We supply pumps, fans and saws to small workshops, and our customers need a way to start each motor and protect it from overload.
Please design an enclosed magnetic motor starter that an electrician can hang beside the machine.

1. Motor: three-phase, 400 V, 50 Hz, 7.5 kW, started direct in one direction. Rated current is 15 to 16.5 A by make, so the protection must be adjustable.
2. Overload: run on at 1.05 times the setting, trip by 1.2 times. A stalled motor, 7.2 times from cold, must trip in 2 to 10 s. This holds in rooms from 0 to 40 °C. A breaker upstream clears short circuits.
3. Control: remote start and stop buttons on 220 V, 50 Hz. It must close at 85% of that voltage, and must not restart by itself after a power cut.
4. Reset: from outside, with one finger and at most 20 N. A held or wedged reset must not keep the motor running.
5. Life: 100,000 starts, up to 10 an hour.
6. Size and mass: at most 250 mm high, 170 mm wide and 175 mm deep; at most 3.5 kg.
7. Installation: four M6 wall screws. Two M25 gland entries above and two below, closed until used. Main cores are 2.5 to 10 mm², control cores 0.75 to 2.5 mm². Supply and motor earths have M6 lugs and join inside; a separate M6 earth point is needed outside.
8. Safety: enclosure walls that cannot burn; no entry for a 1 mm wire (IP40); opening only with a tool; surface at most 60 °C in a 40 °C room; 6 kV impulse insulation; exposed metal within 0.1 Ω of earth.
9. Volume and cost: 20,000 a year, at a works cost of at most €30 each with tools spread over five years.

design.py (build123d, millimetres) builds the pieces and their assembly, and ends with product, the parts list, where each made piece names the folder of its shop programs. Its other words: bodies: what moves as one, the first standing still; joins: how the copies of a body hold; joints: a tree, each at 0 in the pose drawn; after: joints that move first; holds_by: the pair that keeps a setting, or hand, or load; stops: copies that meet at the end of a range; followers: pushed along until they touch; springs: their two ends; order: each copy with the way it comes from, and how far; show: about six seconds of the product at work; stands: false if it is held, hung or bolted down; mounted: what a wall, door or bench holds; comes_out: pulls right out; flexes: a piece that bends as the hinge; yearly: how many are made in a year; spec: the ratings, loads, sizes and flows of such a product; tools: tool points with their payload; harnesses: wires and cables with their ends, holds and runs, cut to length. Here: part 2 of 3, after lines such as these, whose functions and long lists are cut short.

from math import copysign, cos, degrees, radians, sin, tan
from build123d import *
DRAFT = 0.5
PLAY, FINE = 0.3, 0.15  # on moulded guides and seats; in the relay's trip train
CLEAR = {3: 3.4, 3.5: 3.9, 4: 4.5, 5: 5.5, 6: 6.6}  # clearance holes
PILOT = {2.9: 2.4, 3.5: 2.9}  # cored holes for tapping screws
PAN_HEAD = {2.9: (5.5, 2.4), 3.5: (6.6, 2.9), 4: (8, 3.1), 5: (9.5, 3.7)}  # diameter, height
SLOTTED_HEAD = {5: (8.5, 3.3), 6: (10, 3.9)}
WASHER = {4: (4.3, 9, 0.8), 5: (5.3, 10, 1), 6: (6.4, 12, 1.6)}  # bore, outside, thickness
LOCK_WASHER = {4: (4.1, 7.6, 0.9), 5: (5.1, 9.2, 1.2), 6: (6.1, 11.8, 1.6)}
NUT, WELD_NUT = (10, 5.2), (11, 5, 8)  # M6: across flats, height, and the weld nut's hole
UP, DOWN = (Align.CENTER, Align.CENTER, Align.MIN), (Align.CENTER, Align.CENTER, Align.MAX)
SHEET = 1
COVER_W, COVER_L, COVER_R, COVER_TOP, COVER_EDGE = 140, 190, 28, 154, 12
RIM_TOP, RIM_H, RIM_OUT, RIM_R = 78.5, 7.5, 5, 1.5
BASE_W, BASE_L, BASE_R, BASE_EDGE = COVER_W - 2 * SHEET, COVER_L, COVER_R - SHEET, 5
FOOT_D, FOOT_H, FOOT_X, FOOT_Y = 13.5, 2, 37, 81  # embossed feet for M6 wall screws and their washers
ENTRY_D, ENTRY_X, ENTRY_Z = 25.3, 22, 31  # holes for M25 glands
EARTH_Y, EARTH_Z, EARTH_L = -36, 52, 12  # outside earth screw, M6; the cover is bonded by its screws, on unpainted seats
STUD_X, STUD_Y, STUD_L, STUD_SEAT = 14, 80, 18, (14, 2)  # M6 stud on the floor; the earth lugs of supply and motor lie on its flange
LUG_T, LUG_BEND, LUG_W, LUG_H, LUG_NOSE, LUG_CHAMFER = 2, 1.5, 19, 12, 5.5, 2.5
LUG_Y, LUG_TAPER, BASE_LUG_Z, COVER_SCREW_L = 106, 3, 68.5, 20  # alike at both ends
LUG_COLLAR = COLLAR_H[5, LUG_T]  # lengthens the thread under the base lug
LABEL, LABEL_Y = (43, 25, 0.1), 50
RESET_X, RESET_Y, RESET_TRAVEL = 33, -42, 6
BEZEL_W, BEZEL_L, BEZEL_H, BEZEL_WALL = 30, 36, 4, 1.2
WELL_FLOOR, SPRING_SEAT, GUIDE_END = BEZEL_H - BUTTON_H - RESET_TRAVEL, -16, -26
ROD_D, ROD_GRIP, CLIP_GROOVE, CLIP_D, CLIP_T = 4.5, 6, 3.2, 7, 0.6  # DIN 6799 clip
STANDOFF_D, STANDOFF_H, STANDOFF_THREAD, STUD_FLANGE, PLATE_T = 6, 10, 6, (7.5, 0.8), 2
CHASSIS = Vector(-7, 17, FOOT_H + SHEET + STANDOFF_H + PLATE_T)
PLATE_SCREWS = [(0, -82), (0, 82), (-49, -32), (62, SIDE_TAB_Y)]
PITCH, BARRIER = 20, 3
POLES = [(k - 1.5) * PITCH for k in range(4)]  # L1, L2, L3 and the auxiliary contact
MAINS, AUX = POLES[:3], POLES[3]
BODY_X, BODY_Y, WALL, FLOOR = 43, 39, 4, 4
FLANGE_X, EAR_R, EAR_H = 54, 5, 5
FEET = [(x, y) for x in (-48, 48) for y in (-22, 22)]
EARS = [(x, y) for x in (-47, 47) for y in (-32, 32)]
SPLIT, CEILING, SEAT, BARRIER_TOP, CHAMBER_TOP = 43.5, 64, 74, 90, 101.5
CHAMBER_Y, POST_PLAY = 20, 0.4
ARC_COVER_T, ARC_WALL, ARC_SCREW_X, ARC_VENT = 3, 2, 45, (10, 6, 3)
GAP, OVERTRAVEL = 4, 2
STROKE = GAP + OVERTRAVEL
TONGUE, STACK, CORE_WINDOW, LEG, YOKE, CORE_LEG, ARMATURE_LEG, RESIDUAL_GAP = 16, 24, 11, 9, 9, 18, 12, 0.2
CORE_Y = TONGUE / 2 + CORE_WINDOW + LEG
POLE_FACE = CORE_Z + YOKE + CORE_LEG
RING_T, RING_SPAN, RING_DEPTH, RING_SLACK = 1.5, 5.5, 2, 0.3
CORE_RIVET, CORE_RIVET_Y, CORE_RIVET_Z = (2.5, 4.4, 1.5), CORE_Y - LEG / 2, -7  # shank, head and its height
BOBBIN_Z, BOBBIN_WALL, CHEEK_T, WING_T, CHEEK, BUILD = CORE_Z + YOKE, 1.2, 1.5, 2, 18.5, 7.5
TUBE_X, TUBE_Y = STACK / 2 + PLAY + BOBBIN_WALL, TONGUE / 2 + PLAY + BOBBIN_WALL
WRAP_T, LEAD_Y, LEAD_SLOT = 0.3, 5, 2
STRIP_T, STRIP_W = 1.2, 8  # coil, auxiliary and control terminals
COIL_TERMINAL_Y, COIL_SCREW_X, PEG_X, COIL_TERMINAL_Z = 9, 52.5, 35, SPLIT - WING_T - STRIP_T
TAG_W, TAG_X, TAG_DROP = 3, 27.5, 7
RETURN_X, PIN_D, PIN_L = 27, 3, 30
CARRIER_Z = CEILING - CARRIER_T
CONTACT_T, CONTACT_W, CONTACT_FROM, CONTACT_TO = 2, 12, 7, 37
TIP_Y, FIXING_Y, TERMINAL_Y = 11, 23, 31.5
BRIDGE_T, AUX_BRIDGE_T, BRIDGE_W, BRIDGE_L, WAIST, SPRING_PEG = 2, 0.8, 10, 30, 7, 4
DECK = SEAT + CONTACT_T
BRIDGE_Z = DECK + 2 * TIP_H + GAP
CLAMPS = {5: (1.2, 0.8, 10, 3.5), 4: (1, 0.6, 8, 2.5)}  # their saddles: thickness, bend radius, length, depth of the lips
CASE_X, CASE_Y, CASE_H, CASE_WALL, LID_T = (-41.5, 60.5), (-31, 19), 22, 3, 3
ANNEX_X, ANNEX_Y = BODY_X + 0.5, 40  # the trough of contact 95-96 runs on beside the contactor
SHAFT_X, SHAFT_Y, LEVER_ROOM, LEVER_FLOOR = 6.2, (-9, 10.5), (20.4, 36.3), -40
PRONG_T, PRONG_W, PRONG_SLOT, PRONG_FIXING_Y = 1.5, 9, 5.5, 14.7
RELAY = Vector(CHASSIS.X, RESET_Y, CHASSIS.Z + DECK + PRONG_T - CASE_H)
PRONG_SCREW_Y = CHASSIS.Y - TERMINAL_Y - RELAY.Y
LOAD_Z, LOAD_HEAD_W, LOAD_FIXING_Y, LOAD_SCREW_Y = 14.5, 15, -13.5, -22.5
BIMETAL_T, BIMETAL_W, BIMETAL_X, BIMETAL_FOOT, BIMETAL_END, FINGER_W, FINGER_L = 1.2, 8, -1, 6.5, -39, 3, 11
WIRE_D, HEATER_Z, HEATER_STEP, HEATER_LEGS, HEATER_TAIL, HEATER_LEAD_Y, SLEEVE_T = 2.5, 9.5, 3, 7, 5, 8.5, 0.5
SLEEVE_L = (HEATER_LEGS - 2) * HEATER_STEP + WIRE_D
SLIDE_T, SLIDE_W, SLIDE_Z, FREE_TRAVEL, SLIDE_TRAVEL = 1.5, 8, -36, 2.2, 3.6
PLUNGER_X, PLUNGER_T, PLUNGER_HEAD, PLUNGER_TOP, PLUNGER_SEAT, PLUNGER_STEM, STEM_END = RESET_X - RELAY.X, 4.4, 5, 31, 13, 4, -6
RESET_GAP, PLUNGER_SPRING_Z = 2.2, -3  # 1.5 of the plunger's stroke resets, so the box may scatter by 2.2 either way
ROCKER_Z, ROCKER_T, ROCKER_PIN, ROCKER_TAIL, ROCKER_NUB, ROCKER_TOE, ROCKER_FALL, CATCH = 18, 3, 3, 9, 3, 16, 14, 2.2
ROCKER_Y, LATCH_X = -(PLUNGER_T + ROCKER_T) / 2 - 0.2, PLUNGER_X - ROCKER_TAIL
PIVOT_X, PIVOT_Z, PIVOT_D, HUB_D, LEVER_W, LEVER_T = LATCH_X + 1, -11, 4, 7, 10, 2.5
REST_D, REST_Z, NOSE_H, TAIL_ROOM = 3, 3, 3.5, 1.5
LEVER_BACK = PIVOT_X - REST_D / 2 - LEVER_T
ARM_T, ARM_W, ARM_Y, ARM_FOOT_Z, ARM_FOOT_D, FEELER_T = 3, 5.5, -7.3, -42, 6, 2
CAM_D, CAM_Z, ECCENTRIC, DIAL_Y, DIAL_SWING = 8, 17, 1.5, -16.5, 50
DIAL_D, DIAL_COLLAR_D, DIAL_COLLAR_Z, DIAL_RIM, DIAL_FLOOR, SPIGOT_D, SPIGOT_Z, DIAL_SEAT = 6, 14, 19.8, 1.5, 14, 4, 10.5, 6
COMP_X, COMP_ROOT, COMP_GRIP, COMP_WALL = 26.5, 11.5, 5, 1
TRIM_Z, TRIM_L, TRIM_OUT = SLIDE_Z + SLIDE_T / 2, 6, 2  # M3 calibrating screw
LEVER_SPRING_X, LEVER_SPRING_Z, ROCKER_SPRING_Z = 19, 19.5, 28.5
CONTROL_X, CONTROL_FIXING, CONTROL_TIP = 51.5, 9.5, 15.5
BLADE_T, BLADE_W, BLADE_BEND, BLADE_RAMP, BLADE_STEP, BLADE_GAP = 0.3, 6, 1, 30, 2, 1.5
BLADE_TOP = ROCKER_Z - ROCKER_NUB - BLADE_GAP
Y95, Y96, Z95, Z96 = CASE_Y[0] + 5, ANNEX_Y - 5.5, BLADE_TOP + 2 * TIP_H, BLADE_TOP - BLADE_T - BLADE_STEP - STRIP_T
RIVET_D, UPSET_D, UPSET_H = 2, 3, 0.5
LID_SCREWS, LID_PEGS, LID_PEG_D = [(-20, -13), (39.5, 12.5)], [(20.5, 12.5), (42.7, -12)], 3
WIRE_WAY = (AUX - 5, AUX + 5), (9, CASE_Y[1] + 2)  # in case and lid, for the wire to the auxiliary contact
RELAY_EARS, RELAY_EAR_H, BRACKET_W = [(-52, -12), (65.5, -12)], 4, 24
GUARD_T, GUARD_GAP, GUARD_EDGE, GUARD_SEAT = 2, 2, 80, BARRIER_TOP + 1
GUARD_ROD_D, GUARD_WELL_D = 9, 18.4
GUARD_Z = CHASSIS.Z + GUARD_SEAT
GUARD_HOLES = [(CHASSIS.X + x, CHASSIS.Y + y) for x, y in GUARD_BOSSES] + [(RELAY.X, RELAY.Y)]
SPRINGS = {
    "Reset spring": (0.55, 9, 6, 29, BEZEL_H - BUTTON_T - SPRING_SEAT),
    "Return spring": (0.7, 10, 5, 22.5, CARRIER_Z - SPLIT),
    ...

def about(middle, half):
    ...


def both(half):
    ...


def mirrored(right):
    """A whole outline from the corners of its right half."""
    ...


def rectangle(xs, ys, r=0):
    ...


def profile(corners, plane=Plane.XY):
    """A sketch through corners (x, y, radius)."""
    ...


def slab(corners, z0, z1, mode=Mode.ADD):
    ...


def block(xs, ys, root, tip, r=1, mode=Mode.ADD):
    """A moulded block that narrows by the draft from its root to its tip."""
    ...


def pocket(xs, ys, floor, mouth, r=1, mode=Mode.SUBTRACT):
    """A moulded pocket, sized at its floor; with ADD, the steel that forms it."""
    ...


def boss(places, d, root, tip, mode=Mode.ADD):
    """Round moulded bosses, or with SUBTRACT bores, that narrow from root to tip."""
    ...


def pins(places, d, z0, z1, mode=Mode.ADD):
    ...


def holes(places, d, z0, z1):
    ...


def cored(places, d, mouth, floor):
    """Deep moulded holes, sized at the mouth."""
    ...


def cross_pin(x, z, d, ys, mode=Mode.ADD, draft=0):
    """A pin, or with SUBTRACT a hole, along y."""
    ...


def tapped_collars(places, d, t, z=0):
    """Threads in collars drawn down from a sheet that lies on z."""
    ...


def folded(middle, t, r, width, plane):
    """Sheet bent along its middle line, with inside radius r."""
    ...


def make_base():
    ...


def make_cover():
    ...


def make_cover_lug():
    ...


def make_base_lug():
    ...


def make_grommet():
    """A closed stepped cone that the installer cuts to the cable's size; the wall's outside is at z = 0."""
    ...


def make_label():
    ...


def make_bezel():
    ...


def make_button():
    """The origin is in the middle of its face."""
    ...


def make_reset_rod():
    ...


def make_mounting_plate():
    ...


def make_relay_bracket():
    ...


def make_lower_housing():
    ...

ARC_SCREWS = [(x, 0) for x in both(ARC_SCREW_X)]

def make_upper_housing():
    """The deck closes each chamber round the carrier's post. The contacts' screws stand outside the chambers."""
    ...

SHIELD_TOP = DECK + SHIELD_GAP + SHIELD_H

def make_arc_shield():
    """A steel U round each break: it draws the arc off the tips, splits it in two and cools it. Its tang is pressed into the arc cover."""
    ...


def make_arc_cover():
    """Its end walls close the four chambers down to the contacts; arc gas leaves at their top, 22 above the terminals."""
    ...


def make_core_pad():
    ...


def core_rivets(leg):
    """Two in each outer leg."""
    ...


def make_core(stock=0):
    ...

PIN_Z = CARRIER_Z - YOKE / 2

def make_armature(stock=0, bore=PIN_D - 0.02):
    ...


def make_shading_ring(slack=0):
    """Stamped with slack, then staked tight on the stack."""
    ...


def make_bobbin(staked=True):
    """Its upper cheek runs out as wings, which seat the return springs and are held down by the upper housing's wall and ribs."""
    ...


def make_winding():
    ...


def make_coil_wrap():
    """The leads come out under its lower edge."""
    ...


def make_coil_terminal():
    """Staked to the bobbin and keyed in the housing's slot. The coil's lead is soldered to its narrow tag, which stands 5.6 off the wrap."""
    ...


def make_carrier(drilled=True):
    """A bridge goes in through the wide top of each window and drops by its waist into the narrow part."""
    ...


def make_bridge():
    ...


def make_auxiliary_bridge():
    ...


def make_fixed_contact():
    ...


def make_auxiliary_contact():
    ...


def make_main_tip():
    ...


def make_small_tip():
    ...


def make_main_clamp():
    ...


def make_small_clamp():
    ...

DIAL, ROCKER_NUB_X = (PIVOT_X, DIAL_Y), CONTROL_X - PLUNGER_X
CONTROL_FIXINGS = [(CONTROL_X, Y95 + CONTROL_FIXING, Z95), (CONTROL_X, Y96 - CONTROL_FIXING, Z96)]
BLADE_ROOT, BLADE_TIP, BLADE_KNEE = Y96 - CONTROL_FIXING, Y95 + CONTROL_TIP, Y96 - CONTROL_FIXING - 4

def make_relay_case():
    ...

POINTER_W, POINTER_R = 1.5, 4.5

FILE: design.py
def make_relay_lid():
    """Two pegs locate it, for it guides the plunger and is the dial's upper bearing."""
    front, rear, x0, x1 = Y95 + STRIP_W / 2 + 0.5, Y96 - STRIP_W / 2 - 0.5, LEVER_ROOM[0], ANNEX_X
    y0, y1, spring = LOAD_FIXING_Y - 3.3, SHAFT_Y[1] + 0.8, [(CONTROL_X, ROCKER_Y)]
    with BuildPart() as lid:
        slab([(CASE_X[0], y0, 2), (x0, y0, 1), (x0, DIAL_Y - 10, 2), (x1, DIAL_Y - 10, 2), (x1, front, 1), (CASE_X[1], front, 2), (CASE_X[1], rear, 2),
              (x1, rear, 2), (x1, CASE_Y[1], 0.5), (x0 - 4, CASE_Y[1], 2), (x0 - 4, y1, 1), (CASE_X[0], y1, 2)], 0, LID_T)
        slab(rectangle(*WIRE_WAY, 1), 0, LID_T, Mode.SUBTRACT)
        for y, z in ((front + 1, Z95), (rear - 1, Z96)):  # tongues that close the trough
            block(about(CONTROL_X, STRIP_W / 2), about(y, 0.9), 0, z + STRIP_T + 0.2 - CASE_H, r=0.3)
        boss(spring, 9.5, LID_T, ROCKER_SPRING_Z - CASE_H + 2)
        guard_seat = GUARD_Z - RELAY.Z - CASE_H
        boss([(0, 0)], 8.5, LID_T, guard_seat)
        cored([(0, 0)], PILOT[2.9], guard_seat, guard_seat - 8)
        cored(spring, SPRINGS["Rocker spring"][1] + 2 * PLAY, 0, ROCKER_SPRING_Z - CASE_H)
        slab(rectangle(about(PLUNGER_X, (PLUNGER_HEAD + FINE) / 2), both((PLUNGER_T + FINE) / 2)), 0, LID_T, Mode.SUBTRACT)
        holes(LID_SCREWS, CLEAR[3], 0, LID_T)
        holes(LID_PEGS, LID_PEG_D + 0.1, 0, LID_T)
        holes([DIAL], DIAL_D + FINE, 0, LID_T)
        with BuildSketch(Plane(origin=DIAL)):  # the pointer's sector; its ends stop the dial
            with PolarLocations(POINTER_R / 2, 2, 90 - DIAL_SWING, 4 * DIAL_SWING):
                Rectangle(POINTER_R + 1, POINTER_W)
            Polygon((0, 0), *[(9 * sin(radians(a)), 9 * cos(radians(a))) for a in (DIAL_SWING, 0, -DIAL_SWING)], align=None)
            Circle(POINTER_R + PLAY, mode=Mode.INTERSECT)
        extrude(amount=LID_T, mode=Mode.SUBTRACT)
        with Locations((*DIAL, LID_T)), PolarLocations(POINTER_R + 3, 5, 90 - DIAL_SWING, 2 * DIAL_SWING, endpoint=True):
            Box(2.5, 0.6, 0.3, align=DOWN, mode=Mode.SUBTRACT)  # scale, 13.6 to 18.4 A
    return lid.part


# The heater's level legs as (x, z), from the prong to the one that is welded on the bare bimetal
HEATER_OFF = (BIMETAL_T + WIRE_D) / 2 + SLEEVE_T
HEATER_PLAN = [(BIMETAL_X + HEATER_OFF * (-1) ** k, HEATER_Z - k * HEATER_STEP) for k in range(HEATER_LEGS - 1)]
HEATER_PLAN.append((HEATER_PLAN[0][0] - SLEEVE_T, HEATER_PLAN[-1][1] - HEATER_TAIL))
HEATER_BEND, HEATER_LEAD = 3, (HEATER_PLAN[0][0], HEATER_LEAD_Y)
PRONG_OUTLINE = mirrored([(PRONG_W / 2, HEATER_LEAD_Y - 3.3, 1.5), (PRONG_W / 2, CASE_Y[1] + 1.5, 0.5), (CONTACT_W / 2, CASE_Y[1] + 1.5, 0.5),
                          (CONTACT_W / 2, PRONG_SCREW_Y + 5, 1), (PRONG_SLOT / 2, PRONG_SCREW_Y + 5, 1), (PRONG_SLOT / 2, PRONG_SCREW_Y - 3, 2.5)])


def make_prong():
    """Screwed down in its groove, so that the contactor's terminal loads the case and not the heater."""
    with BuildPart() as prong:
        slab(PRONG_OUTLINE, 0, PRONG_T)
        holes([HEATER_LEAD], WIRE_D + 0.1, 0, PRONG_T)
        holes([(0, PRONG_FIXING_Y)], CLEAR[3], 0, PRONG_T)
    return prong.part


LOAD_OUTLINE = mirrored([(CONTACT_W / 2, LOAD_SCREW_Y - 6, 1.5), (CONTACT_W / 2, SHAFT_Y[0] + 0.5, 0.5), (LOAD_HEAD_W / 2, SHAFT_Y[0] + 0.5, 0.8), (LOAD_HEAD_W / 2, BIMETAL_W / 2, 1)])


def make_load_terminal():
    """Its wide head lies on ledges between close walls, with the bimetal plumb under it: the motor screw's torque can shift the finger by 0.08 at most."""
    with BuildPart() as terminal:
        slab(LOAD_OUTLINE, 0, CONTACT_T)
        holes([(0, LOAD_FIXING_Y)], CLEAR[3], 0, CONTACT_T)
        tapped_collars([(0, LOAD_SCREW_Y)], 5, CONTACT_T)
    return terminal.part


BIMETAL_LINE = [(BIMETAL_X, BIMETAL_END), (BIMETAL_X, LOAD_Z - BIMETAL_T / 2), (BIMETAL_X + BIMETAL_FOOT, LOAD_Z - BIMETAL_T / 2)]


def bimetal_outline(start, end):
    return mirrored([(FINGER_W / 2, start, 0.6), (FINGER_W / 2, start + FINGER_L, 1), (BIMETAL_W / 2, start + FINGER_L, 0.6), (BIMETAL_W / 2, end, 0)])


def make_bimetal():
    """Its foot is welded under the load terminal; the finger at its free end passes through the slide."""
    with BuildPart() as strip:
        folded(BIMETAL_LINE, BIMETAL_T, BIMETAL_T, BIMETAL_W, Plane.XZ)
        extrude(profile(bimetal_outline(BIMETAL_END, LOAD_Z), Plane.YZ), PITCH, both=True, mode=Mode.INTERSECT)
    return strip.part


def make_heater_sleeve():
    with BuildPart() as sleeve:
        slab(rectangle(both(BIMETAL_T / 2 + SLEEVE_T), both(BIMETAL_W / 2 + SLEEVE_T), SLEEVE_T), 0, SLEEVE_L)
        slab(rectangle(both(BIMETAL_T / 2), both(BIMETAL_W / 2)), 0, SLEEVE_L, Mode.SUBTRACT)
    return sleeve.part


def make_heater():
    with BuildPart() as heater:
        with BuildLine() as path:
            y = -BIMETAL_W / 2
            FilletPolyline((*HEATER_LEAD, CASE_H), (*HEATER_LEAD, HEATER_Z), (HEATER_LEAD[0], y, HEATER_Z), radius=HEATER_BEND)
            for (x0, z0), (x1, z1) in zip(HEATER_PLAN, HEATER_PLAN[1:]):
                TangentArc((x0, y, z0), (x1, y, z1), tangent=(0, y, 0))
                Line((x1, y, z1), (x1, -y, z1))
                y = -y
        with BuildSketch(Plane(origin=(*HEATER_LEAD, CASE_H))):
            Circle(WIRE_D / 2)
        sweep(path=path.line)
    return heater.part


TRIM_TIP = COMP_X - BIMETAL_T / 2 - TRIM_OUT
SLIDE_HOLES = [(x + BIMETAL_X - BIMETAL_T / 2 - SLIDE_TRAVEL - 0.2, x + BIMETAL_X + BIMETAL_T / 2 + FREE_TRAVEL) for x in MAINS]
SLIDE_TAIL = SLIDE_HOLES[0][0] - 2.2


def make_trip_slide():
    """Any one bimetal can push it, once past its free travel; the others then lag in their holes. The lever's spring returns it."""
    with BuildPart() as slide:
        slab(rectangle((SLIDE_TAIL, TRIM_TIP), both(SLIDE_W / 2), 1), 0, SLIDE_T)
        for xs in SLIDE_HOLES:
            slab(rectangle(xs, both(FINGER_W / 2 + 0.5), 0.4), 0, SLIDE_T, Mode.SUBTRACT)
    return slide.part


COMP_OUTLINE = mirrored([(LEVER_W / 2, TRIM_Z - 4, 1), (LEVER_W / 2, COMP_ROOT, 0.3), (2.8, COMP_ROOT, 0.6), (2.8, COMP_ROOT + 2.5, 0.6), (4, COMP_ROOT + 2.5, 0.5), (4, COMP_ROOT + COMP_GRIP, 0.6)])
COMP_PLACE = Plane(origin=(COMP_X + BIMETAL_T / 2, 0, 0), x_dir=(0, -1, 0), z_dir=(-1, 0, 0)).location


def make_compensator():
    """Of the same strip and length as the bimetals: room heat moves its tip as far as the slide, 0.04 mm a kelvin. Its T keys it in the lever."""
    with BuildPart() as strip:
        slab(COMP_OUTLINE, 0, BIMETAL_T)
        tapped_collars([(0, TRIM_Z)], 3, BIMETAL_T)
    return strip.part


LEVER_HEAD_X = COMP_X - BIMETAL_T / 2 - COMP_WALL


def make_latch_lever():
    """Moulded round the compensator. Its spring leans it on the arm's peg, and its nose holds the rocker's tail down."""
    back, face, throat, nose = LEVER_BACK, LEVER_BACK + LEVER_T, LATCH_X - TAIL_ROOM, LATCH_X + CATCH
    head, top = COMP_ROOT + COMP_GRIP + 0.8, ROCKER_Z + NOSE_H
    side = [(back, PIVOT_Z, 0), (face, PIVOT_Z, 0), (face, REST_Z + 2, 0), (throat, COMP_ROOT - 2, 0), (throat, ROCKER_Z, 0), (nose, ROCKER_Z, 0), (nose, top, 0.5), (back, top, 0.3),
            (back, head, 0), (LEVER_HEAD_X, head, 0.8), (LEVER_HEAD_X, COMP_ROOT, 0.3), (back, COMP_ROOT, 0.3)]
    with BuildPart() as lever:
        extrude(profile(side, Plane.XZ), LEVER_W / 2, both=True, taper=DRAFT)
        with BuildSketch(Plane.XZ), Locations((PIVOT_X, PIVOT_Z)):
            Circle(HUB_D / 2)
        extrude(amount=LEVER_W / 2, both=True, taper=DRAFT)
        with Locations(Location((back + 0.1, 0, LEVER_SPRING_Z), (0, -90, 0))):
            Cylinder(1.5, 2, align=UP)
        cross_pin(PIVOT_X, PIVOT_Z, PIVOT_D + FINE, both(LEVER_W / 2), Mode.SUBTRACT, DRAFT)
        add(COMP_PLACE * make_compensator(), mode=Mode.SUBTRACT)
    return lever.part


def make_setting_arm():
    """It rocks on its round foot and carries the lever's pin at half height. The lever's spring keeps its feeler on the dial's cam, without backlash."""
    front, rear = about(ARM_Y, ARM_T / 2)
    feeler = (PIVOT_X - CAM_D / 2 - FEELER_T, PIVOT_X - CAM_D / 2)
    with BuildPart() as arm:
        slab(rectangle(about(PIVOT_X, ARM_W / 2), (front, rear)), ARM_FOOT_Z, CASE_H - 0.2)
        cross_pin(PIVOT_X, ARM_FOOT_Z, ARM_FOOT_D, (front, rear))
        cross_pin(PIVOT_X, PIVOT_Z, ARM_W, (front, -LEVER_W / 2 - FINE))
        cross_pin(PIVOT_X, PIVOT_Z, PIVOT_D, (rear, LEVER_W / 2 - 0.2), draft=DRAFT)
        cross_pin(PIVOT_X, REST_Z, REST_D, (rear, 0.5))
        slab(rectangle((feeler[0], PIVOT_X), (front, rear)), *about(CAM_Z, 1.5))
        extrude(profile(rectangle(feeler, about(CAM_Z, 1.5)), Plane.XZ.offset(-front)), front - DIAL_Y + 1.5, dir=(0, -1, 0), taper=DRAFT)
    return arm.part


def make_dial():
    """A spring under the spigot presses its collar's rim on the lid, which keeps the setting."""
    top = CASE_H + LID_T
    with BuildPart() as dial:
        pins([(0, 0)], SPIGOT_D, SPIGOT_Z, CAM_Z)
        boss([(0, ECCENTRIC)], CAM_D + 0.05, DIAL_COLLAR_Z, CAM_Z - 1)
        pins([(0, 0)], DIAL_COLLAR_D, DIAL_COLLAR_Z, CASE_H)
        holes([(0, 0)], DIAL_COLLAR_D - 2 * DIAL_RIM, CASE_H - PLAY, CASE_H)
        pins([(0, 0)], DIAL_D, DIAL_COLLAR_Z, top)
        slab(rectangle(both(POINTER_W / 2), (0, POINTER_R), 0.3), DIAL_COLLAR_Z, top)
        slab(rectangle(both(DIAL_D / 2), both(0.6)), top - 2, top, Mode.SUBTRACT)  # screwdriver slot
        cored([(0, ECCENTRIC + 2)], 1.8, CAM_Z - 1, DIAL_COLLAR_Z)
    return dial.part


def make_plunger():
    """Sprung up against the lid; its pin carries the rocker."""
    h = PLUNGER_HEAD / 2
    with BuildPart() as plunger:
        extrude(profile(mirrored([(h + 1, PLUNGER_SEAT, 0.3), (h + 1, CASE_H, 0.3), (h, CASE_H, 0), (h, PLUNGER_TOP, 0.5)]), Plane.XZ), PLUNGER_T / 2, both=True)
        pins([(0, 0)], PLUNGER_STEM, STEM_END, PLUNGER_SEAT)
        cross_pin(0, ROCKER_Z, ROCKER_PIN, (ROCKER_Y - ROCKER_T / 2, 0))
    return plunger.part


def make_rocker():
    """The trip-free link. Its nub stays clear of the blade only while the tail is latched and the plunger is up; without either, its spring
    throws it down and opens 95-96. Pressing the plunger then rocks it about its toe and takes the tail back under the lever's nose."""
    h, nub, hub = ROCKER_T / 2, about(ROCKER_NUB_X, 1), ROCKER_PIN
    side = [(-ROCKER_TAIL, 0, 0), (0.5 - ROCKER_TAIL, -hub, 0.5), (4, -hub, 2), (6, -h, 1), (nub[0], -h, 0.3), (nub[0], -ROCKER_NUB, 0.9), (nub[1], -ROCKER_NUB, 0.9), (nub[1], -h, 0.3),
            (ROCKER_TOE + h, -h, 1.4), (ROCKER_TOE + h, h, 1.4), (4.5, h, 1), (2.5, hub, 1.5), (-2.5, hub, 1.5), (-4.5, 0, 0.5)]
    with BuildPart() as rocker:
        extrude(profile(side, Plane.XZ), h, both=True)
        pins([(ROCKER_NUB_X, 0)], ROCKER_T - 0.2, h, h + 1.5)
        cross_pin(0, 0, ROCKER_PIN + FINE, both(h), Mode.SUBTRACT)
    return rocker.part


CONTROL_OUTLINE = rectangle(both(STRIP_W / 2), (-5, CONTROL_TIP + 2.5), 1)


def make_control_terminal():
    with BuildPart() as terminal:
        slab(CONTROL_OUTLINE, 0, STRIP_T)
        holes([(0, CONTROL_FIXING)], CLEAR[3], 0, STRIP_T)
        tapped_collars([(0, 0)], 4, STRIP_T)
    return terminal.part


BLADE_LINE = [(BLADE_ROOT + 3, Z96 + STRIP_T + BLADE_T / 2), (BLADE_KNEE, Z96 + STRIP_T + BLADE_T / 2),
              (BLADE_KNEE - BLADE_STEP / tan(radians(BLADE_RAMP)), BLADE_TOP - BLADE_T / 2), (BLADE_TIP - 2.2, BLADE_TOP - BLADE_T / 2)]


def make_contact_blade():
    """It springs up against terminal 95 with 0.35 N."""
    with BuildPart() as blade:
        folded(BLADE_LINE, BLADE_T, BLADE_BEND, BLADE_W, Plane.YZ)
        holes([(0, BLADE_ROOT)], 3, Z96, BLADE_TOP)
        holes([(0, BLADE_TIP)], RIVET_D, Z96, BLADE_TOP)
    return blade.part


def make_contact_rivet(upset=True):
    """The blade's tip is riveted, because brazing would soften the spring."""
    d = UPSET_D if upset else RIVET_D
    with BuildPart() as rivet:
        add(make_small_tip())
        pins([(0, 0)], RIVET_D, -BLADE_T, 0)
        pins([(0, 0)], d, -BLADE_T - UPSET_H * (UPSET_D / d) ** 2, -BLADE_T)
    return rivet.part


# ---------------------------------------------------------------- guard

def make_guard():
    """A hood with its seats at z = 0, in the middle of the box. The arc cover stands through it, and a well shuts it off round the dial."""
    x, y, r = COVER_W / 2 - SHEET - GUARD_GAP, COVER_L / 2 - SHEET - GUARD_GAP, COVER_R - SHEET - GUARD_GAP
    edge, well = GUARD_EDGE - GUARD_Z, RELAY.Z + CASE_H + LID_T + 0.5 - GUARD_Z
    dial = [(RELAY.X + PIVOT_X, RELAY.Y + DIAL_Y)]
    with BuildPart() as guard:
        block(both(x), both(y), edge, GUARD_T, r=r)
        pocket(both(x - GUARD_T), both(y - GUARD_T), 0, edge, r=r - GUARD_T)
        boss(dial, GUARD_WELL_D + 3, 0, well)
        cored(dial, GUARD_WELL_D, GUARD_T, well)
        for half_x, half_y, corner in ((2 * PITCH + BARRIER / 2, CHAMBER_Y + 0.2, 1), (ARC_SCREW_X + 4, 4.5, 4)):  # the arc cover's outline
            slab(rectangle(about(CHASSIS.X, half_x + 0.8), about(CHASSIS.Y, half_y + 0.8), corner), 0, GUARD_T, Mode.SUBTRACT)
        holes([(RESET_X, RESET_Y)], GUARD_ROD_D, 0, GUARD_T)
        holes(GUARD_HOLES, CLEAR[3.5], 0, GUARD_T)  # wide, for contactor and relay are set apart
    return guard.part


# ---------------------------------------------------------------- springs and standard parts

def ring(bore, outside, height):
    with BuildPart() as part:
        Cylinder(outside / 2, height, align=UP)
        holes([(0, 0)], bore, 0, height)
    return part.part


def make_spring(name):
    wire, outside, _, _, fitted = SPRINGS[name]
    return ring(outside - 2 * wire, outside, fitted)


def make_screw(d, length, slotted=False):
    head, high = (SLOTTED_HEAD if slotted else PAN_HEAD)[d]
    with BuildPart() as screw:
        Cylinder(head / 2, high, align=UP)
        fillet(screw.edges().sort_by(Axis.Z)[-1], high / 2)
        Cylinder(d / 2, length, align=DOWN)
        chamfer(screw.edges().sort_by(Axis.Z)[0], d / 8)
        with Locations((0, 0, high)), PolarLocations(0, 1 if slotted else 2, 60 * slotted, 180):
            Box(head if slotted else d, d / 4, high / 2, align=DOWN, mode=Mode.SUBTRACT)
    return screw.part


def make_lock_washer(d):
    bore, outside, t = LOCK_WASHER[d]
    with BuildPart() as washer:
        add(ring(bore, outside, t))
        with Locations(Location((outside / 2, 0, t / 2), (30, 0, 0))):
            Box(outside / 2, 0.4, 4 * t, mode=Mode.SUBTRACT)
    return washer.part


def make_nut(flats, height, hole=0):
    """M6; a weld nut has a spigot for its hole."""
    with BuildPart() as nut:
        with BuildSketch():
            RegularPolygon(flats / 2, 6, major_radius=False)
        extrude(amount=height)
        if hole:
            pins([(0, 0)], hole - 0.1, height, height + 0.8)
        holes([(0, 0)], 6, 0, height + 1)
    return nut.part


def make_dowel():
    with BuildPart() as pin:
        Cylinder(PIN_D / 2, PIN_L, align=UP)
        chamfer(pin.edges().filter_by(GeomType.CIRCLE), 0.3)
    return pin.part


def make_core_rivet():
    d, head, high = CORE_RIVET
    with BuildPart() as rivet:
        with BuildSketch(Plane.XZ):
            with BuildLine():
                Polyline((head / 2, 0), (d / 2, 0), (d / 2, -STACK), (head / 2, -STACK))
                TangentArc((0, high), (head / 2, 0), tangent=(1, 0))
                TangentArc((0, -STACK - high), (head / 2, -STACK), tangent=(1, 0))
                Line((0, high), (0, -STACK - high))
            make_face()
        revolve(axis=Axis.Z)
    return rivet.part


def make_set_screw():
    with BuildPart() as screw:
        Cylinder(1.5, TRIM_L, align=DOWN)
        chamfer(screw.edges().sort_by(Axis.Z)[0], 0.36)
        with BuildSketch():
            RegularPolygon(0.75, 6, major_radius=False)
        extrude(amount=-2.3, mode=Mode.SUBTRACT)
    return screw.part


def make_clip():
    with BuildPart() as clip:
        add(ring(CLIP_GROOVE, CLIP_D, CLIP_T))
        slab(rectangle((0, CLIP_D), both(0.42 * CLIP_GROOVE)), 0, CLIP_T, Mode.SUBTRACT)
    return clip.part


def make_weld_stud(length, flange, tapped=0):
    with BuildPart() as stud:
        Cylinder(STANDOFF_D / 2, length, align=UP)
        Cylinder(flange[0] / 2, flange[1], align=UP)
        if tapped:
            holes([(0, 0)], 4, length - tapped, length)
    return stud.part


# ---------------------------------------------------------------- assembly

if __name__ == "__main__":
    C, R, B = Pos(CHASSIS), Pos(RELAY), Pos(RESET_X, RESET_Y, COVER_TOP)
    ENDS, OVER = (Rot(0, 0, 0), Rot(0, 0, 180)), Rot(0, 180, 0)
    PLATE = Pos(CHASSIS.X, 0, CHASSIS.Z - PLATE_T)
    EARTH = Location((BASE_W / 2, EARTH_Y, EARTH_Z), (0, 90, 0))
    STUD, CORE, ARMATURE = Pos(STUD_X, STUD_Y, FOOT_H + SHEET + STUD_SEAT[1]), C * Pos(0, 0, POLE_FACE), C * Pos(0, 0, POLE_FACE + STROKE) * OVER
    lugs = [end * Pos(0, -LUG_Y, RIM_TOP + LUG_T) for end in ENDS]
    contacts = [C * Pos(x, 0, SEAT) * end for end in ENDS for x in MAINS]  # line side, then load side
    aux_contacts = [C * Pos(AUX, 0, DECK - STRIP_T) * end for end in ENDS]
    coil_terminals = [C * Location((COIL_SCREW_X, y, COIL_TERMINAL_Z), (0, 0, 90)) for y in both(COIL_TERMINAL_Y)]  # A2, A1
    controls = [R * Pos(CONTROL_X, y, z) * end for y, z, end in zip((Y95, Y96), (Z95, Z96), ENDS)]  # 95, 96
    main_clamps = [p * Pos(0, TERMINAL_Y, CONTACT_T + PRONG_T * (k > 2)) for k, p in enumerate(contacts)] + [R * Pos(x, LOAD_SCREW_Y, LOAD_Z + CONTACT_T) for x in MAINS]
    small_clamps = [p * Pos(0, TERMINAL_Y, STRIP_T) for p in aux_contacts] + [p * Pos(0, 0, STRIP_T) for p in coil_terminals + controls]
    plate_seats = [PLATE * Pos(x, y, PLATE_T) for x, y in PLATE_SCREWS]
    foot_seats = [C * Pos(x, y, FLOOR) for x, y in FEET] + [R * Pos(x, y, RELAY_EAR_H) for x, y in RELAY_EARS]
    w4, w5, w6 = (WASHER[d][2] for d in (4, 5, 6))
    lock4, lock5, lock6 = (LOCK_WASHER[d][2] for d in (4, 5, 6))

    cover_lug, base_lug, grommet, standoff = make_cover_lug(), make_base_lug(), make_grommet(), make_weld_stud(STANDOFF_H, STUD_FLANGE, STANDOFF_THREAD)
    core_rivet, arc_shield, washer6, lock_washer6 = make_core_rivet(), make_arc_shield(), ring(*WASHER[6]), make_lock_washer(6)
    shading_ring, coil_terminal, main_bridge = make_shading_ring(), make_coil_terminal(), make_bridge()
    contact, aux_contact, main_tip, small_tip = make_fixed_contact(), make_auxiliary_contact(), make_main_tip(), make_small_tip()
    main_clamp, small_clamp, control_terminal = make_main_clamp(), make_small_clamp(), make_control_terminal()
    prong, load_terminal, bimetal, sleeve, heater = make_prong(), make_load_terminal(), make_bimetal(), make_heater_sleeve(), make_heater()
    spring = {name: make_spring(name) for name in SPRINGS}
    m4x8, m4x10, m5x12, st29, st35 = (make_screw(*size) for size in ((4, 8), (4, 10), (5, 12), (2.9, 9.5), (3.5, 16)))
    washer4, lock_washer4, lock_washer5 = ring(*WASHER[4]), make_lock_washer(4), make_lock_washer(5)

    assembly = Compound(children=[
        Location() * make_base(),  # Base-1
        *[end * Pos(0, -LUG_Y, BASE_LUG_Z) * OVER * base_lug for end in ENDS],  # Base lug
        *[PLATE * Pos(x, y, -STANDOFF_H) * standoff for x, y in PLATE_SCREWS],  # Standoff
        *[end * Location((x, -BASE_L / 2, ENTRY_Z), (90, 0, 0)) * grommet for end in ENDS for x in both(ENTRY_X)],  # Grommet
        EARTH * Pos(0, 0, w6 + lock6) * make_screw(6, EARTH_L, slotted=True),  # Earth screw-1
        EARTH * Pos(0, 0, -SHEET - WELD_NUT[1]) * make_nut(*WELD_NUT),  # Weld nut-1
        STUD * Pos(0, 0, -STUD_SEAT[1]) * make_weld_stud(STUD_L, STUD_SEAT),  # Earth stud-1
        *[p * washer6 for p in (EARTH, STUD)],  # Earth washer
        *[p * Pos(0, 0, w6) * lock_washer6 for p in (EARTH, STUD)],  # Earth lock washer
        STUD * Pos(0, 0, w6 + lock6) * make_nut(*NUT),  # Earth nut-1
        Location() * make_cover(),  # Cover-1
        *[p * Pos(0, 0, -LUG_T) * cover_lug for p in lugs],  # Cover lug
        *[p * ring(*WASHER[5]) for p in lugs],  # Cover washer
        *[p * Pos(0, 0, w5) * lock_washer5 for p in lugs],  # Cover lock washer
        *[p * Pos(0, 0, w5 + lock5) * make_screw(5, COVER_SCREW_L, slotted=True) for p in lugs],  # Cover screw
        Pos(0, LABEL_Y, COVER_TOP) * make_label(),  # Label-1
        B * make_bezel(),  # Bezel-1
        B * Pos(0, 0, BEZEL_H) * make_button(),  # Button-1
        B * make_reset_rod(),  # Reset rod-1
        B * Pos(0, 0, SPRING_SEAT) * spring["Reset spring"],  # Reset spring-1
        B * Pos(0, 0, GUIDE_END - CLIP_T) * make_clip(),  # Rod clip-1
        PLATE * make_mounting_plate(),  # Mounting plate-1
        Pos(RELAY.X, RELAY.Y + RELAY_EARS[0][1], CHASSIS.Z) * make_relay_bracket(),  # Relay bracket-1
        C * make_lower_housing(),  # Lower housing-1
        C * Pos(0, 0, FLOOR) * make_core_pad(),  # Core pad-1
        CORE * make_core(),  # Core-1
        *[C * Pos(0, y, POLE_FACE - RING_DEPTH) * shading_ring for y in both(CORE_Y - RING_SPAN / 2)],  # Shading ring
        C * make_bobbin(),  # Bobbin-1
        C * Pos(0, 0, BOBBIN_Z + CHEEK_T) * make_winding(),  # Winding-1
        C * Pos(0, 0, BOBBIN_Z + CHEEK_T + LEAD_SLOT) * make_coil_wrap(),  # Coil wrap-1
        *[p * coil_terminal for p in coil_terminals],  # Coil terminal
        *[C * Pos(x, 0, SPLIT) * spring["Return spring"] for x in both(RETURN_X)],  # Return spring
        ARMATURE * make_armature(),  # Armature-1
        *[half * p * core_rivet for half, leg in ((CORE, CORE_LEG), (ARMATURE, ARMATURE_LEG)) for p in core_rivets(leg)],  # Core rivet
        C * Location((-PIN_L / 2, 0, PIN_Z), (0, 90, 0)) * make_dowel(),  # Armature pin-1
        C * make_carrier(),  # Carrier-1
        *[C * Pos(x, 0, BRIDGE_Z) * main_bridge for x in MAINS],  # Bridge
        C * Pos(AUX, 0, BRIDGE_Z) * make_auxiliary_bridge(),  # Auxiliary bridge-1
        *[C * Pos(x, 0, BRIDGE_Z + BRIDGE_T) * spring["Contact spring"] for x in MAINS],  # Contact spring
        C * Pos(AUX, 0, BRIDGE_Z + AUX_BRIDGE_T) * spring["Auxiliary spring"],  # Auxiliary spring-1
        C * make_upper_housing(),  # Upper housing-1
        *[C * Pos(x, y, SPLIT + EAR_H) * st35 for x, y in EARS],  # Housing screw
        *[p * contact for p in contacts],  # Fixed contact
        *[p * aux_contact for p in aux_contacts],  # Auxiliary contact
        *[p * Pos(0, TIP_Y, CONTACT_T) * main_tip for p in contacts],  # Main tip
        *[C * Pos(x, y, BRIDGE_Z) * OVER * main_tip for x in MAINS for y in both(TIP_Y)],  # Main tip
        *[p * Pos(0, TIP_Y, STRIP_T) * small_tip for p in aux_contacts],  # Small tip
        *[C * Pos(AUX, y, BRIDGE_Z) * OVER * small_tip for y in both(TIP_Y)],  # Small tip
        *[p * Pos(0, FIXING_Y, t) * st29 for strips, t in ((contacts, CONTACT_T), (aux_contacts, STRIP_T)) for p in strips],  # Contact screw
        C * Pos(0, 0, CHAMBER_TOP) * make_arc_cover(),  # Arc cover-1
        *[p * Pos(0, 0, SHIELD_TOP - SEAT) * arc_shield for p in contacts],  # Arc shield
        *[C * Pos(x, y, CHAMBER_TOP + ARC_COVER_T) * st29 for x, y in ARC_SCREWS],  # Arc cover screw
        R * make_relay_case(),  # Relay case-1
        R * Pos(0, 0, SLIDE_Z) * make_trip_slide(),  # Trip slide-1
        *[R * Pos(x, 0, LOAD_Z) * load_terminal for x in MAINS],  # Load terminal
        *[R * Pos(x, 0, 0) * bimetal for x in MAINS],  # Bimetal
        *[R * Pos(x + BIMETAL_X, 0, HEATER_Z + WIRE_D / 2 - SLEEVE_L) * sleeve for x in MAINS],  # Heater sleeve
        *[R * Pos(x, 0, 0) * heater for x in MAINS],  # Heater
        *[R * Pos(x, 0, CASE_H - PRONG_T) * prong for x in MAINS],  # Prong
        *[R * Pos(x, y, z) * st29 for y, z in ((LOAD_FIXING_Y, LOAD_Z + CONTACT_T), (PRONG_FIXING_Y, CASE_H)) for x in MAINS],  # Relay screw
        *[R * Pos(x, y, z + STRIP_T + t) * st29 for (x, y, z), t in zip(CONTROL_FIXINGS, (0, BLADE_T))],  # Relay screw
        *[p * control_terminal for p in controls],  # Control terminal
        R * Pos(CONTROL_X, 0, 0) * make_contact_blade(),  # Contact blade-1
        controls[0] * Pos(0, CONTROL_TIP, 0) * OVER * small_tip,  # Small tip-5
        R * Pos(CONTROL_X, BLADE_TIP, BLADE_TOP) * make_contact_rivet(),  # Contact rivet-1
        R * Pos(PLUNGER_X, 0, 0) * make_plunger(),  # Plunger-1
        R * Pos(PLUNGER_X, 0, PLUNGER_SPRING_Z) * spring["Plunger spring"],  # Plunger spring-1
        R * Pos(PLUNGER_X, ROCKER_Y, ROCKER_Z) * make_rocker(),  # Rocker-1
        R * Pos(CONTROL_X, ROCKER_Y, ROCKER_Z + ROCKER_T / 2) * spring["Rocker spring"],  # Rocker spring-1
        R * make_setting_arm(),  # Setting arm-1
        R * make_latch_lever(),  # Latch lever-1
        R * COMP_PLACE * make_compensator(),  # Compensator-1
        R * Location((TRIM_TIP + TRIM_L, 0, TRIM_Z), (0, 90, 0)) * make_set_screw(),  # Calibrating screw-1
        R * Location((LEVER_SPRING_X, 0, LEVER_SPRING_Z), (0, 90, 0)) * spring["Lever spring"],  # Lever spring-1
        R * Pos(*DIAL, 0) * make_dial(),  # Dial-1
        R * Pos(*DIAL, DIAL_SEAT) * spring["Dial spring"],  # Dial spring-1
        R * Pos(0, 0, CASE_H) * make_relay_lid(),  # Relay lid-1
        *[R * Pos(x, y, CASE_H + LID_T) * st29 for x, y in LID_SCREWS],  # Lid screw
        Pos(0, 0, GUARD_Z) * make_guard(),  # Guard-1
        *[Pos(x, y, GUARD_Z + GUARD_T) * st29 for x, y in GUARD_HOLES],  # Guard screw
        *[p * washer4 for p in foot_seats + plate_seats],  # Fixing washer
        *[p * Pos(0, 0, w4) * lock_washer4 for p in foot_seats + plate_seats],  # Fixing lock washer
        *[p * Pos(0, 0, w4 + lock4) * m4x10 for p in foot_seats],  # Foot screw
        *[p * Pos(0, 0, w4 + lock4) * m4x8 for p in plate_seats],  # Plate screw
        *[p * main_clamp for p in main_clamps],  # Main clamp
        *[p * Pos(0, 0, CLAMPS[5][0]) * lock_washer5 for p in main_clamps],  # Main lock washer
        *[p * Pos(0, 0, CLAMPS[5][0] + lock5) * m5x12 for p in main_clamps],  # Main terminal screw
        *[p * small_clamp for p in small_clamps],  # Small clamp
        *[p * Pos(0, 0, CLAMPS[4][0]) * lock_washer4 for p in small_clamps],  # Small lock washer
        *[p * Pos(0, 0, CLAMPS[4][0] + lock4) * m4x10 for p in small_clamps],  # Small terminal screw
    ])


def copies(name, *numbers):
    return [f"{name}-{n}" for n in numbers]


def first(name, count):
    return copies(name, *range(1, count + 1))


def put(names, way=(0, 0, 1), travel=120):
    return {"put": names if isinstance(names, list) else [names], "from": way, "travel": travel}


def wound(name):
    return {"put": [name], "in_place": "wound"}


def group(name, *steps):
    return {"group": name, "steps": list(steps)}


def at(origin, *place):
    return list(origin + Vector(*place))


def made(material, finish, *names, **more):
    return {n: {"folder": n.lower().replace(" ", "_"), "material": material, "finish": finish, **more} for n in names}


def bought(standard, *names, **more):
    return {n: {"bought": standard, **more} for n in names}


def thread(male, d, pitch, z0, z1):
    return {"male": male, "d": d, "pitch": pitch, "from": [0, 0, z0], "to": [0, 0, z1]}

def coil_lead(net, n, s):
    """One insulated lead from the winding to its tag."""
    ends = {"coil": {"on": "Winding-1", "by": "lead", "at": at(CHASSIS, TUBE_X + BUILD, s * LEAD_Y, BOBBIN_Z + CHEEK_T + LEAD_SLOT / 2), "out": X},
            "tag": {"on": f"Coil terminal-{n}", "by": "solder", "at": at(CHASSIS, TAG_X, s * COIL_TERMINAL_Y, COIL_TERMINAL_Z - TAG_DROP), "out": BELOW}}
    return {"name": f"Coil lead {net}", "after": "Coil terminal-2", "ends": ends, "runs": [["coil", 25, "tag"]], "wires": [[net, "coil.1", "tag.1", "AWG26 white silicone 600 V", 0.12]]}


def link(name, net, a, b, way):
    """One control wire, clamped at both ends."""
    ends = {key: {"on": copy, "by": "screw", "at": place, "out": out} for key, (copy, place, out) in (("a", a), ("b", b))}
    return {"name": name, "after": "Small terminal screw-6", "ends": ends, "runs": [["a", *way, "b"]], "wires": [[net, "a.1", "b.1", "1 mm2 red 600 V", 0.12]]}


X, Y, Z, FRONT, BELOW = (1, 0, 0), (0, 1, 0), (0, 0, 1), (0, -1, 0), (0, 0, -1)
PAINT, ZINC = "#aab4c2 paint", {"material": "zinc steel", "finish": "zinc steel"}
TRIP_ANGLE = round(degrees((FREE_TRAVEL + SLIDE_TRAVEL) / (HEATER_Z - SLIDE_Z)) - 0.1, 1)
BRIDGES = first("Bridge", 3) + ["Auxiliary bridge-1"]
BRIDGE_TIPS = [copies("Main tip", 7 + 2 * k, 8 + 2 * k) for k in range(3)] + [copies("Small tip", 3, 4)]
BRIDGE_SPRINGS = first("Contact spring", 3) + ["Auxiliary spring-1"]
CONTACTS = first("Fixed contact", 6) + first("Auxiliary contact", 2)
CONTACT_TIPS = first("Main tip", 6) + first("Small tip", 2)
FIXINGS = ("Fixing washer", "Fixing lock washer", "Foot screw")
COVER_LIFT, COVER_PITCH = 130, 0.8
UNSCREWED = {"front screw": 8 * 360, "rear screw": 8 * 360}
LIFTED = {n: turn + COVER_LIFT / COVER_PITCH * 360 for n, turn in UNSCREWED.items()}
BUTTON = Vector(RESET_X, RESET_Y, COVER_TOP)

product = {
    "name": "Enclosed magnetic motor starter",
    "yearly": 20000,
    "pieces": {
        **made("steel DC01", PAINT, "Base", "Cover", "Cover lug"),
        **made("steel DC01", PAINT, "Base lug", threads=[thread(False, 5, COVER_PITCH, 0, LUG_T + LUG_COLLAR)]),
        **made("steel DC01", "zinc steel", "Main clamp", "Small clamp", "Mounting plate", "Relay bracket"),
        **made("steel DC01", "copper", "Arc shield"),
        **made("rubber EPDM", "#efe8e0 plastic", "Grommet"),
        **made("foam", "grey plastic", "Core pad"),  # soft silicone sponge: about 50 N holds the core up to the bobbin
        **made("polyester film", "white plastic", "Label"),
        **made("ABS V0", "white plastic", "Bezel"),
        **made("ABS V0", "black plastic", "Button", "Reset rod"),
        **made("PA6-GF30 V0", "#e4dfcf plastic", "Rocker", "Dial", "Guard"),
        **made("PBT-GF30 V0", "#8a3b2a plastic", "Trip slide", "Latch lever", "Setting arm"),  # it doesn't swell in damp air
        **made("PA6-GF30 V0", "#e4dfcf plastic", "Bobbin", set=True),
        **made("PA6-GF30 V0", "#2a5caa plastic", "Plunger"),
        **made("bakelite", "#2b2320 plastic", "Lower housing", "Relay case", "Relay lid"),
        **made("BMC", "#8d8f8c plastic", "Upper housing", "Arc cover", "Carrier"),
        **made("electrical steel M400-50A", "steel", "Core", "Armature"),
        **made("copper winding", "copper", "Winding"),
        **made("copper ETP", "copper", "Shading ring", set=True),
        **made("copper ETP", "silver", "Bridge", "Prong"),
        **made("brass C260", "silver", "Fixed contact", "Auxiliary contact", "Auxiliary bridge", "Control terminal"),
        **made("brass C260", "brass", "Load terminal"),
        **made("brass C260", "tin", "Coil terminal"),
        **made("silver contact AgSnO2", "silver", "Main tip"),
        **made("silver contact AgNi", "silver", "Small tip"),
        **made("silver contact AgNi", "silver", "Contact rivet", set=True),
        **made("bimetal strip steel", "steel", "Bimetal", "Compensator"),  # specific deflection 21e-6/K, 1.1 ohm mm2/m
        **made("insulation winding", "#e8e0c8 plastic", "Heater sleeve", "Coil wrap"),  # glass and mica tape; polyester tape
        **made("copper alloy CuNi44", "steel", "Heater"),  # 0.49 ohm mm2/m, good to 600 C
        **made("phosphor bronze", "bronze", "Contact blade", flexible=True),
        **made("spring steel", "steel", *SPRINGS),
        **bought("slotted cheese head screw M5 x 20, ISO 1207", "Cover screw", **ZINC, grams=4, threads=[thread(True, 5, COVER_PITCH, 0, -COVER_SCREW_L)]),
        **bought("slotted cheese head screw M6 x 12, ISO 1207", "Earth screw", **ZINC, grams=4.5, threads=[thread(True, 6, 1, 0, -EARTH_L)]),
        **bought("hexagon weld nut M6, DIN 929", "Weld nut", material="mild steel S235", finish="steel", grams=3.2, threads=[thread(False, 6, 1, 0, WELD_NUT[1] + 0.8)]),
        **bought("earthing weld stud M6 x 16 with flange 14 x 2, steel 4.8, copper plated", "Earth stud", material="mild steel S235", finish="copper", grams=5.3, threads=[thread(True, 6, 1, STUD_L, STUD_SEAT[1] + 1.5)]),
        **bought("tapped weld stud M4 x 10, ISO 13918 IT", "Standoff", material="mild steel S235", finish="steel", grams=1.7, threads=[thread(False, 4, 0.7, STANDOFF_H, STANDOFF_H - STANDOFF_THREAD)]),
        **bought("spring lock washer M4, DIN 127 B, 4.1 x 7.6 x 0.9", "Fixing lock washer", "Small lock washer", **ZINC, grams=0.2),
        **bought("spring lock washer M5, DIN 127 B, 5.1 x 9.2 x 1.2", "Cover lock washer", "Main lock washer", **ZINC, grams=0.4),
        **bought("spring lock washer M6, DIN 127 B, 6.1 x 11.8 x 1.6", "Earth lock washer", **ZINC, grams=0.8),
        **bought("ISO2338 3x30", "Armature pin"),
        **bought("RIVET 2.5x24", "Core rivet"),
        **bought("ISO4026 M3x6", "Calibrating screw"),
        **bought("ISO7089 M4", "Fixing washer"),
        **bought("ISO7089 M5", "Cover washer"),
        **bought("ISO7089 M6", "Earth washer"),
        **bought("ISO4032 M6", "Earth nut"),
        **bought("DIN6799 3.2", "Rod clip"),
        **bought("ISO7045 M4x8", "Plate screw"),
        **bought("ISO7045 M4x10", "Foot screw", "Small terminal screw"),
        **bought("ISO7045 M5x12", "Main terminal screw"),
        # In the thermoset housings these are of the thread-cutting kind
        **bought("TAPPING 2.9x9.5", "Contact screw", "Arc cover screw", "Relay screw", "Lid screw", "Guard screw"),
        **bought("TAPPING 3.5x16", "Housing screw"),
    },
    "bodies": {
        "frame": ["Base-1"],
        "cover": ["Cover-1", *first("Cover lug", 2), "Label-1", "Bezel-1", "Reset spring-1"],
        "front screw": ["Cover screw-1", "Cover washer-1", "Cover lock washer-1"],
        "rear screw": ["Cover screw-2", "Cover washer-2", "Cover lock washer-2"],
        "button": ["Button-1", "Reset rod-1", "Rod clip-1"],
        "carrier": ["Carrier-1", "Armature-1", "Armature pin-1", *copies("Core rivet", 5, 6, 7, 8)],
        **{f"bridge {k + 1}": [BRIDGES[k], *BRIDGE_TIPS[k]] for k in range(4)},
        **{f"bimetal {n}": [f"Bimetal-{n}"] for n in (1, 2, 3)},
        "slide": ["Trip slide-1"],
        "dial": ["Dial-1"],
        "arm": ["Setting arm-1"],
        "lever": ["Latch lever-1", "Compensator-1", "Calibrating screw-1"],
        "plunger": ["Plunger-1"],
        "rocker": ["Rocker-1"],
        "blade": ["Contact blade-1", "Contact rivet-1"],
    },
    "joins": [
        *[[c, "Base-1", "weld"] for c in first("Base lug", 2) + first("Standoff", 4) + ["Weld nut-1", "Earth stud-1"]],  # spot, stud and projection welds
        *[[c, "Cover-1", "weld"] for c in first("Cover lug", 2)],
        ["Relay bracket-1", "Mounting plate-1", "weld"],  # spot welds
        *[[c, "Base-1", "snap"] for c in first("Grommet", 4)],
        ["Bezel-1", "Cover-1", "snap"],
        ["Label-1", "Cover-1", "glue"],
        ["Reset rod-1", "Button-1", "glue"],  # solvent cement
        ["Rod clip-1", "Reset rod-1", "snap"],
        ["Armature pin-1", "Armature-1", "press"],
        *[[c, "Core-1", "stake"] for c in first("Shading ring", 2)],
        ["Winding-1", "Bobbin-1", "glue"], ["Coil wrap-1", "Winding-1", "glue"],  # varnish
        *[[c, "Bobbin-1", "stake"] for c in first("Coil terminal", 2)],  # heat staked
        *[[c, "Arc cover-1", "press"] for c in first("Arc shield", 6)],
        # Tips and prongs are silver brazed between electrodes, not soft soldered
        *[[t, c, "solder"] for t, c in zip(CONTACT_TIPS, CONTACTS)],
        *[[t, b, "solder"] for b, tips in zip(BRIDGES, BRIDGE_TIPS) for t in tips],
        ["Small tip-5", "Control terminal-1", "solder"],
        *[[f"Heater-{n}", f"Prong-{n}", "solder"] for n in (1, 2, 3)],
        *[[f"{a}-{n}", f"Bimetal-{n}", "weld"] for n in (1, 2, 3) for a in ("Load terminal", "Heater")],  # resistance spot welds, which leave the strip's temper
        ["Contact rivet-1", "Contact blade-1", "stake"],
        ["Contact blade-1", "Control terminal-2", "solder"],  # soft soldered, so that the joint does not depend on a screw in plastic
        *[[f"Heater sleeve-{n}", f"{a}-{n}", "glue"] for n in (1, 2, 3) for a in ("Bimetal", "Heater")],  # the tape's own resin, cured as the sets are aged
        ["Latch lever-1", "Compensator-1", "overmould"],
        ["Calibrating screw-1", "Compensator-1", "glue"],  # locking lacquer, once it is set
    ],
    "joints": [
        *[{"name": n, "type": "screw", "on": "frame", "moves": n, "at": [0, y, BASE_LUG_Z], "axis": Z, "pitch": COVER_PITCH, "range": [0, LIFTED[n]], "comes_out": True}
          for n, y in zip(UNSCREWED, both(LUG_Y))],
        {"name": "cover", "type": "slide", "on": "frame", "moves": "cover", "at": [0, 0, RIM_TOP], "axis": Z, "range": [0, COVER_LIFT], "after": LIFTED, "comes_out": True, "holds_by": "hand"},
        {"name": "reset", "type": "slide", "on": "cover", "moves": "button", "at": list(BUTTON), "axis": BELOW, "range": [0, RESET_TRAVEL]},
        {"name": "magnet", "type": "slide", "on": "frame", "moves": "carrier", "at": at(CHASSIS, 0, 0, CARRIER_Z), "axis": BELOW, "range": [0, STROKE]},
        *[{"name": f"wipe {k + 1}", "type": "slide", "on": "carrier", "moves": f"bridge {k + 1}", "at": at(CHASSIS, x, 0, BRIDGE_Z), "axis": Z, "range": [0, OVERTRAVEL]}
          for k, x in enumerate(POLES)],
        *[{"name": f"heat {n}", "type": "hinge", "on": "frame", "moves": f"bimetal {n}", "at": at(RELAY, x + BIMETAL_X, 0, HEATER_Z), "axis": FRONT,
           "range": [0, TRIP_ANGLE], "flexes": f"Bimetal-{n}", "holds_by": "load"} for n, x in enumerate(MAINS, 1)],
        {"name": "trip", "type": "slide", "on": "frame", "moves": "slide", "at": at(RELAY, 0, 0, SLIDE_Z), "axis": X, "range": [0, SLIDE_TRAVEL]},
        {"name": "setting", "type": "hinge", "on": "frame", "moves": "dial", "at": at(RELAY, *DIAL, CAM_Z), "axis": Z, "range": [-DIAL_SWING, DIAL_SWING], "holds_by": ["Dial-1", "Relay lid-1"]},
        {"name": "arm", "type": "hinge", "on": "frame", "moves": "arm", "at": at(RELAY, PIVOT_X, ARM_Y, ARM_FOOT_Z), "axis": Y, "range": [-1.25, 1.25]},
        {"name": "latch", "type": "hinge", "on": "arm", "moves": "lever", "at": at(RELAY, PIVOT_X, 0, PIVOT_Z), "axis": FRONT, "range": [0, 9]},
        # The button stops as well as resets: 95-96 opens in the plunger's first 0.7 and closes only after it is let go, so no hold on it defeats a trip
        {"name": "push", "type": "slide", "on": "frame", "moves": "plunger", "at": at(RELAY, PLUNGER_X, 0, CASE_H), "axis": BELOW, "range": [0, RESET_TRAVEL]},
        {"name": "rocker", "type": "hinge", "on": "plunger", "moves": "rocker", "at": at(RELAY, PLUNGER_X, ROCKER_Y, ROCKER_Z), "axis": Y, "range": [-9, ROCKER_FALL + 0.5]},
        {"name": "blade", "type": "hinge", "on": "frame", "moves": "blade", "at": at(RELAY, CONTROL_X, *BLADE_LINE[1]), "axis": X, "range": [0, 8.5], "flexes": "Contact blade-1"},
    ],
    "followers": [
        *[{"joint": f"wipe {k + 1}", "between": [BRIDGE_TIPS[k][1], t], "toward": -1} for k, t in enumerate(first("Main tip", 3) + ["Small tip-1"])],
        {"joint": "trip", "between": ["Trip slide-1", *first("Bimetal", 3)], "toward": -1},
        {"joint": "arm", "between": ["Setting arm-1", "Dial-1"], "toward": 1},
        {"joint": "push", "between": ["Plunger-1", "Reset rod-1"], "toward": -1},
        {"joint": "latch", "between": ["Calibrating screw-1", "Trip slide-1"], "toward": -1},
        {"joint": "rocker", "between": ["Rocker-1", "Latch lever-1", "Relay case-1"], "toward": 1},
        {"joint": "blade", "between": ["Contact blade-1", "Rocker-1"], "toward": -1},
    ],
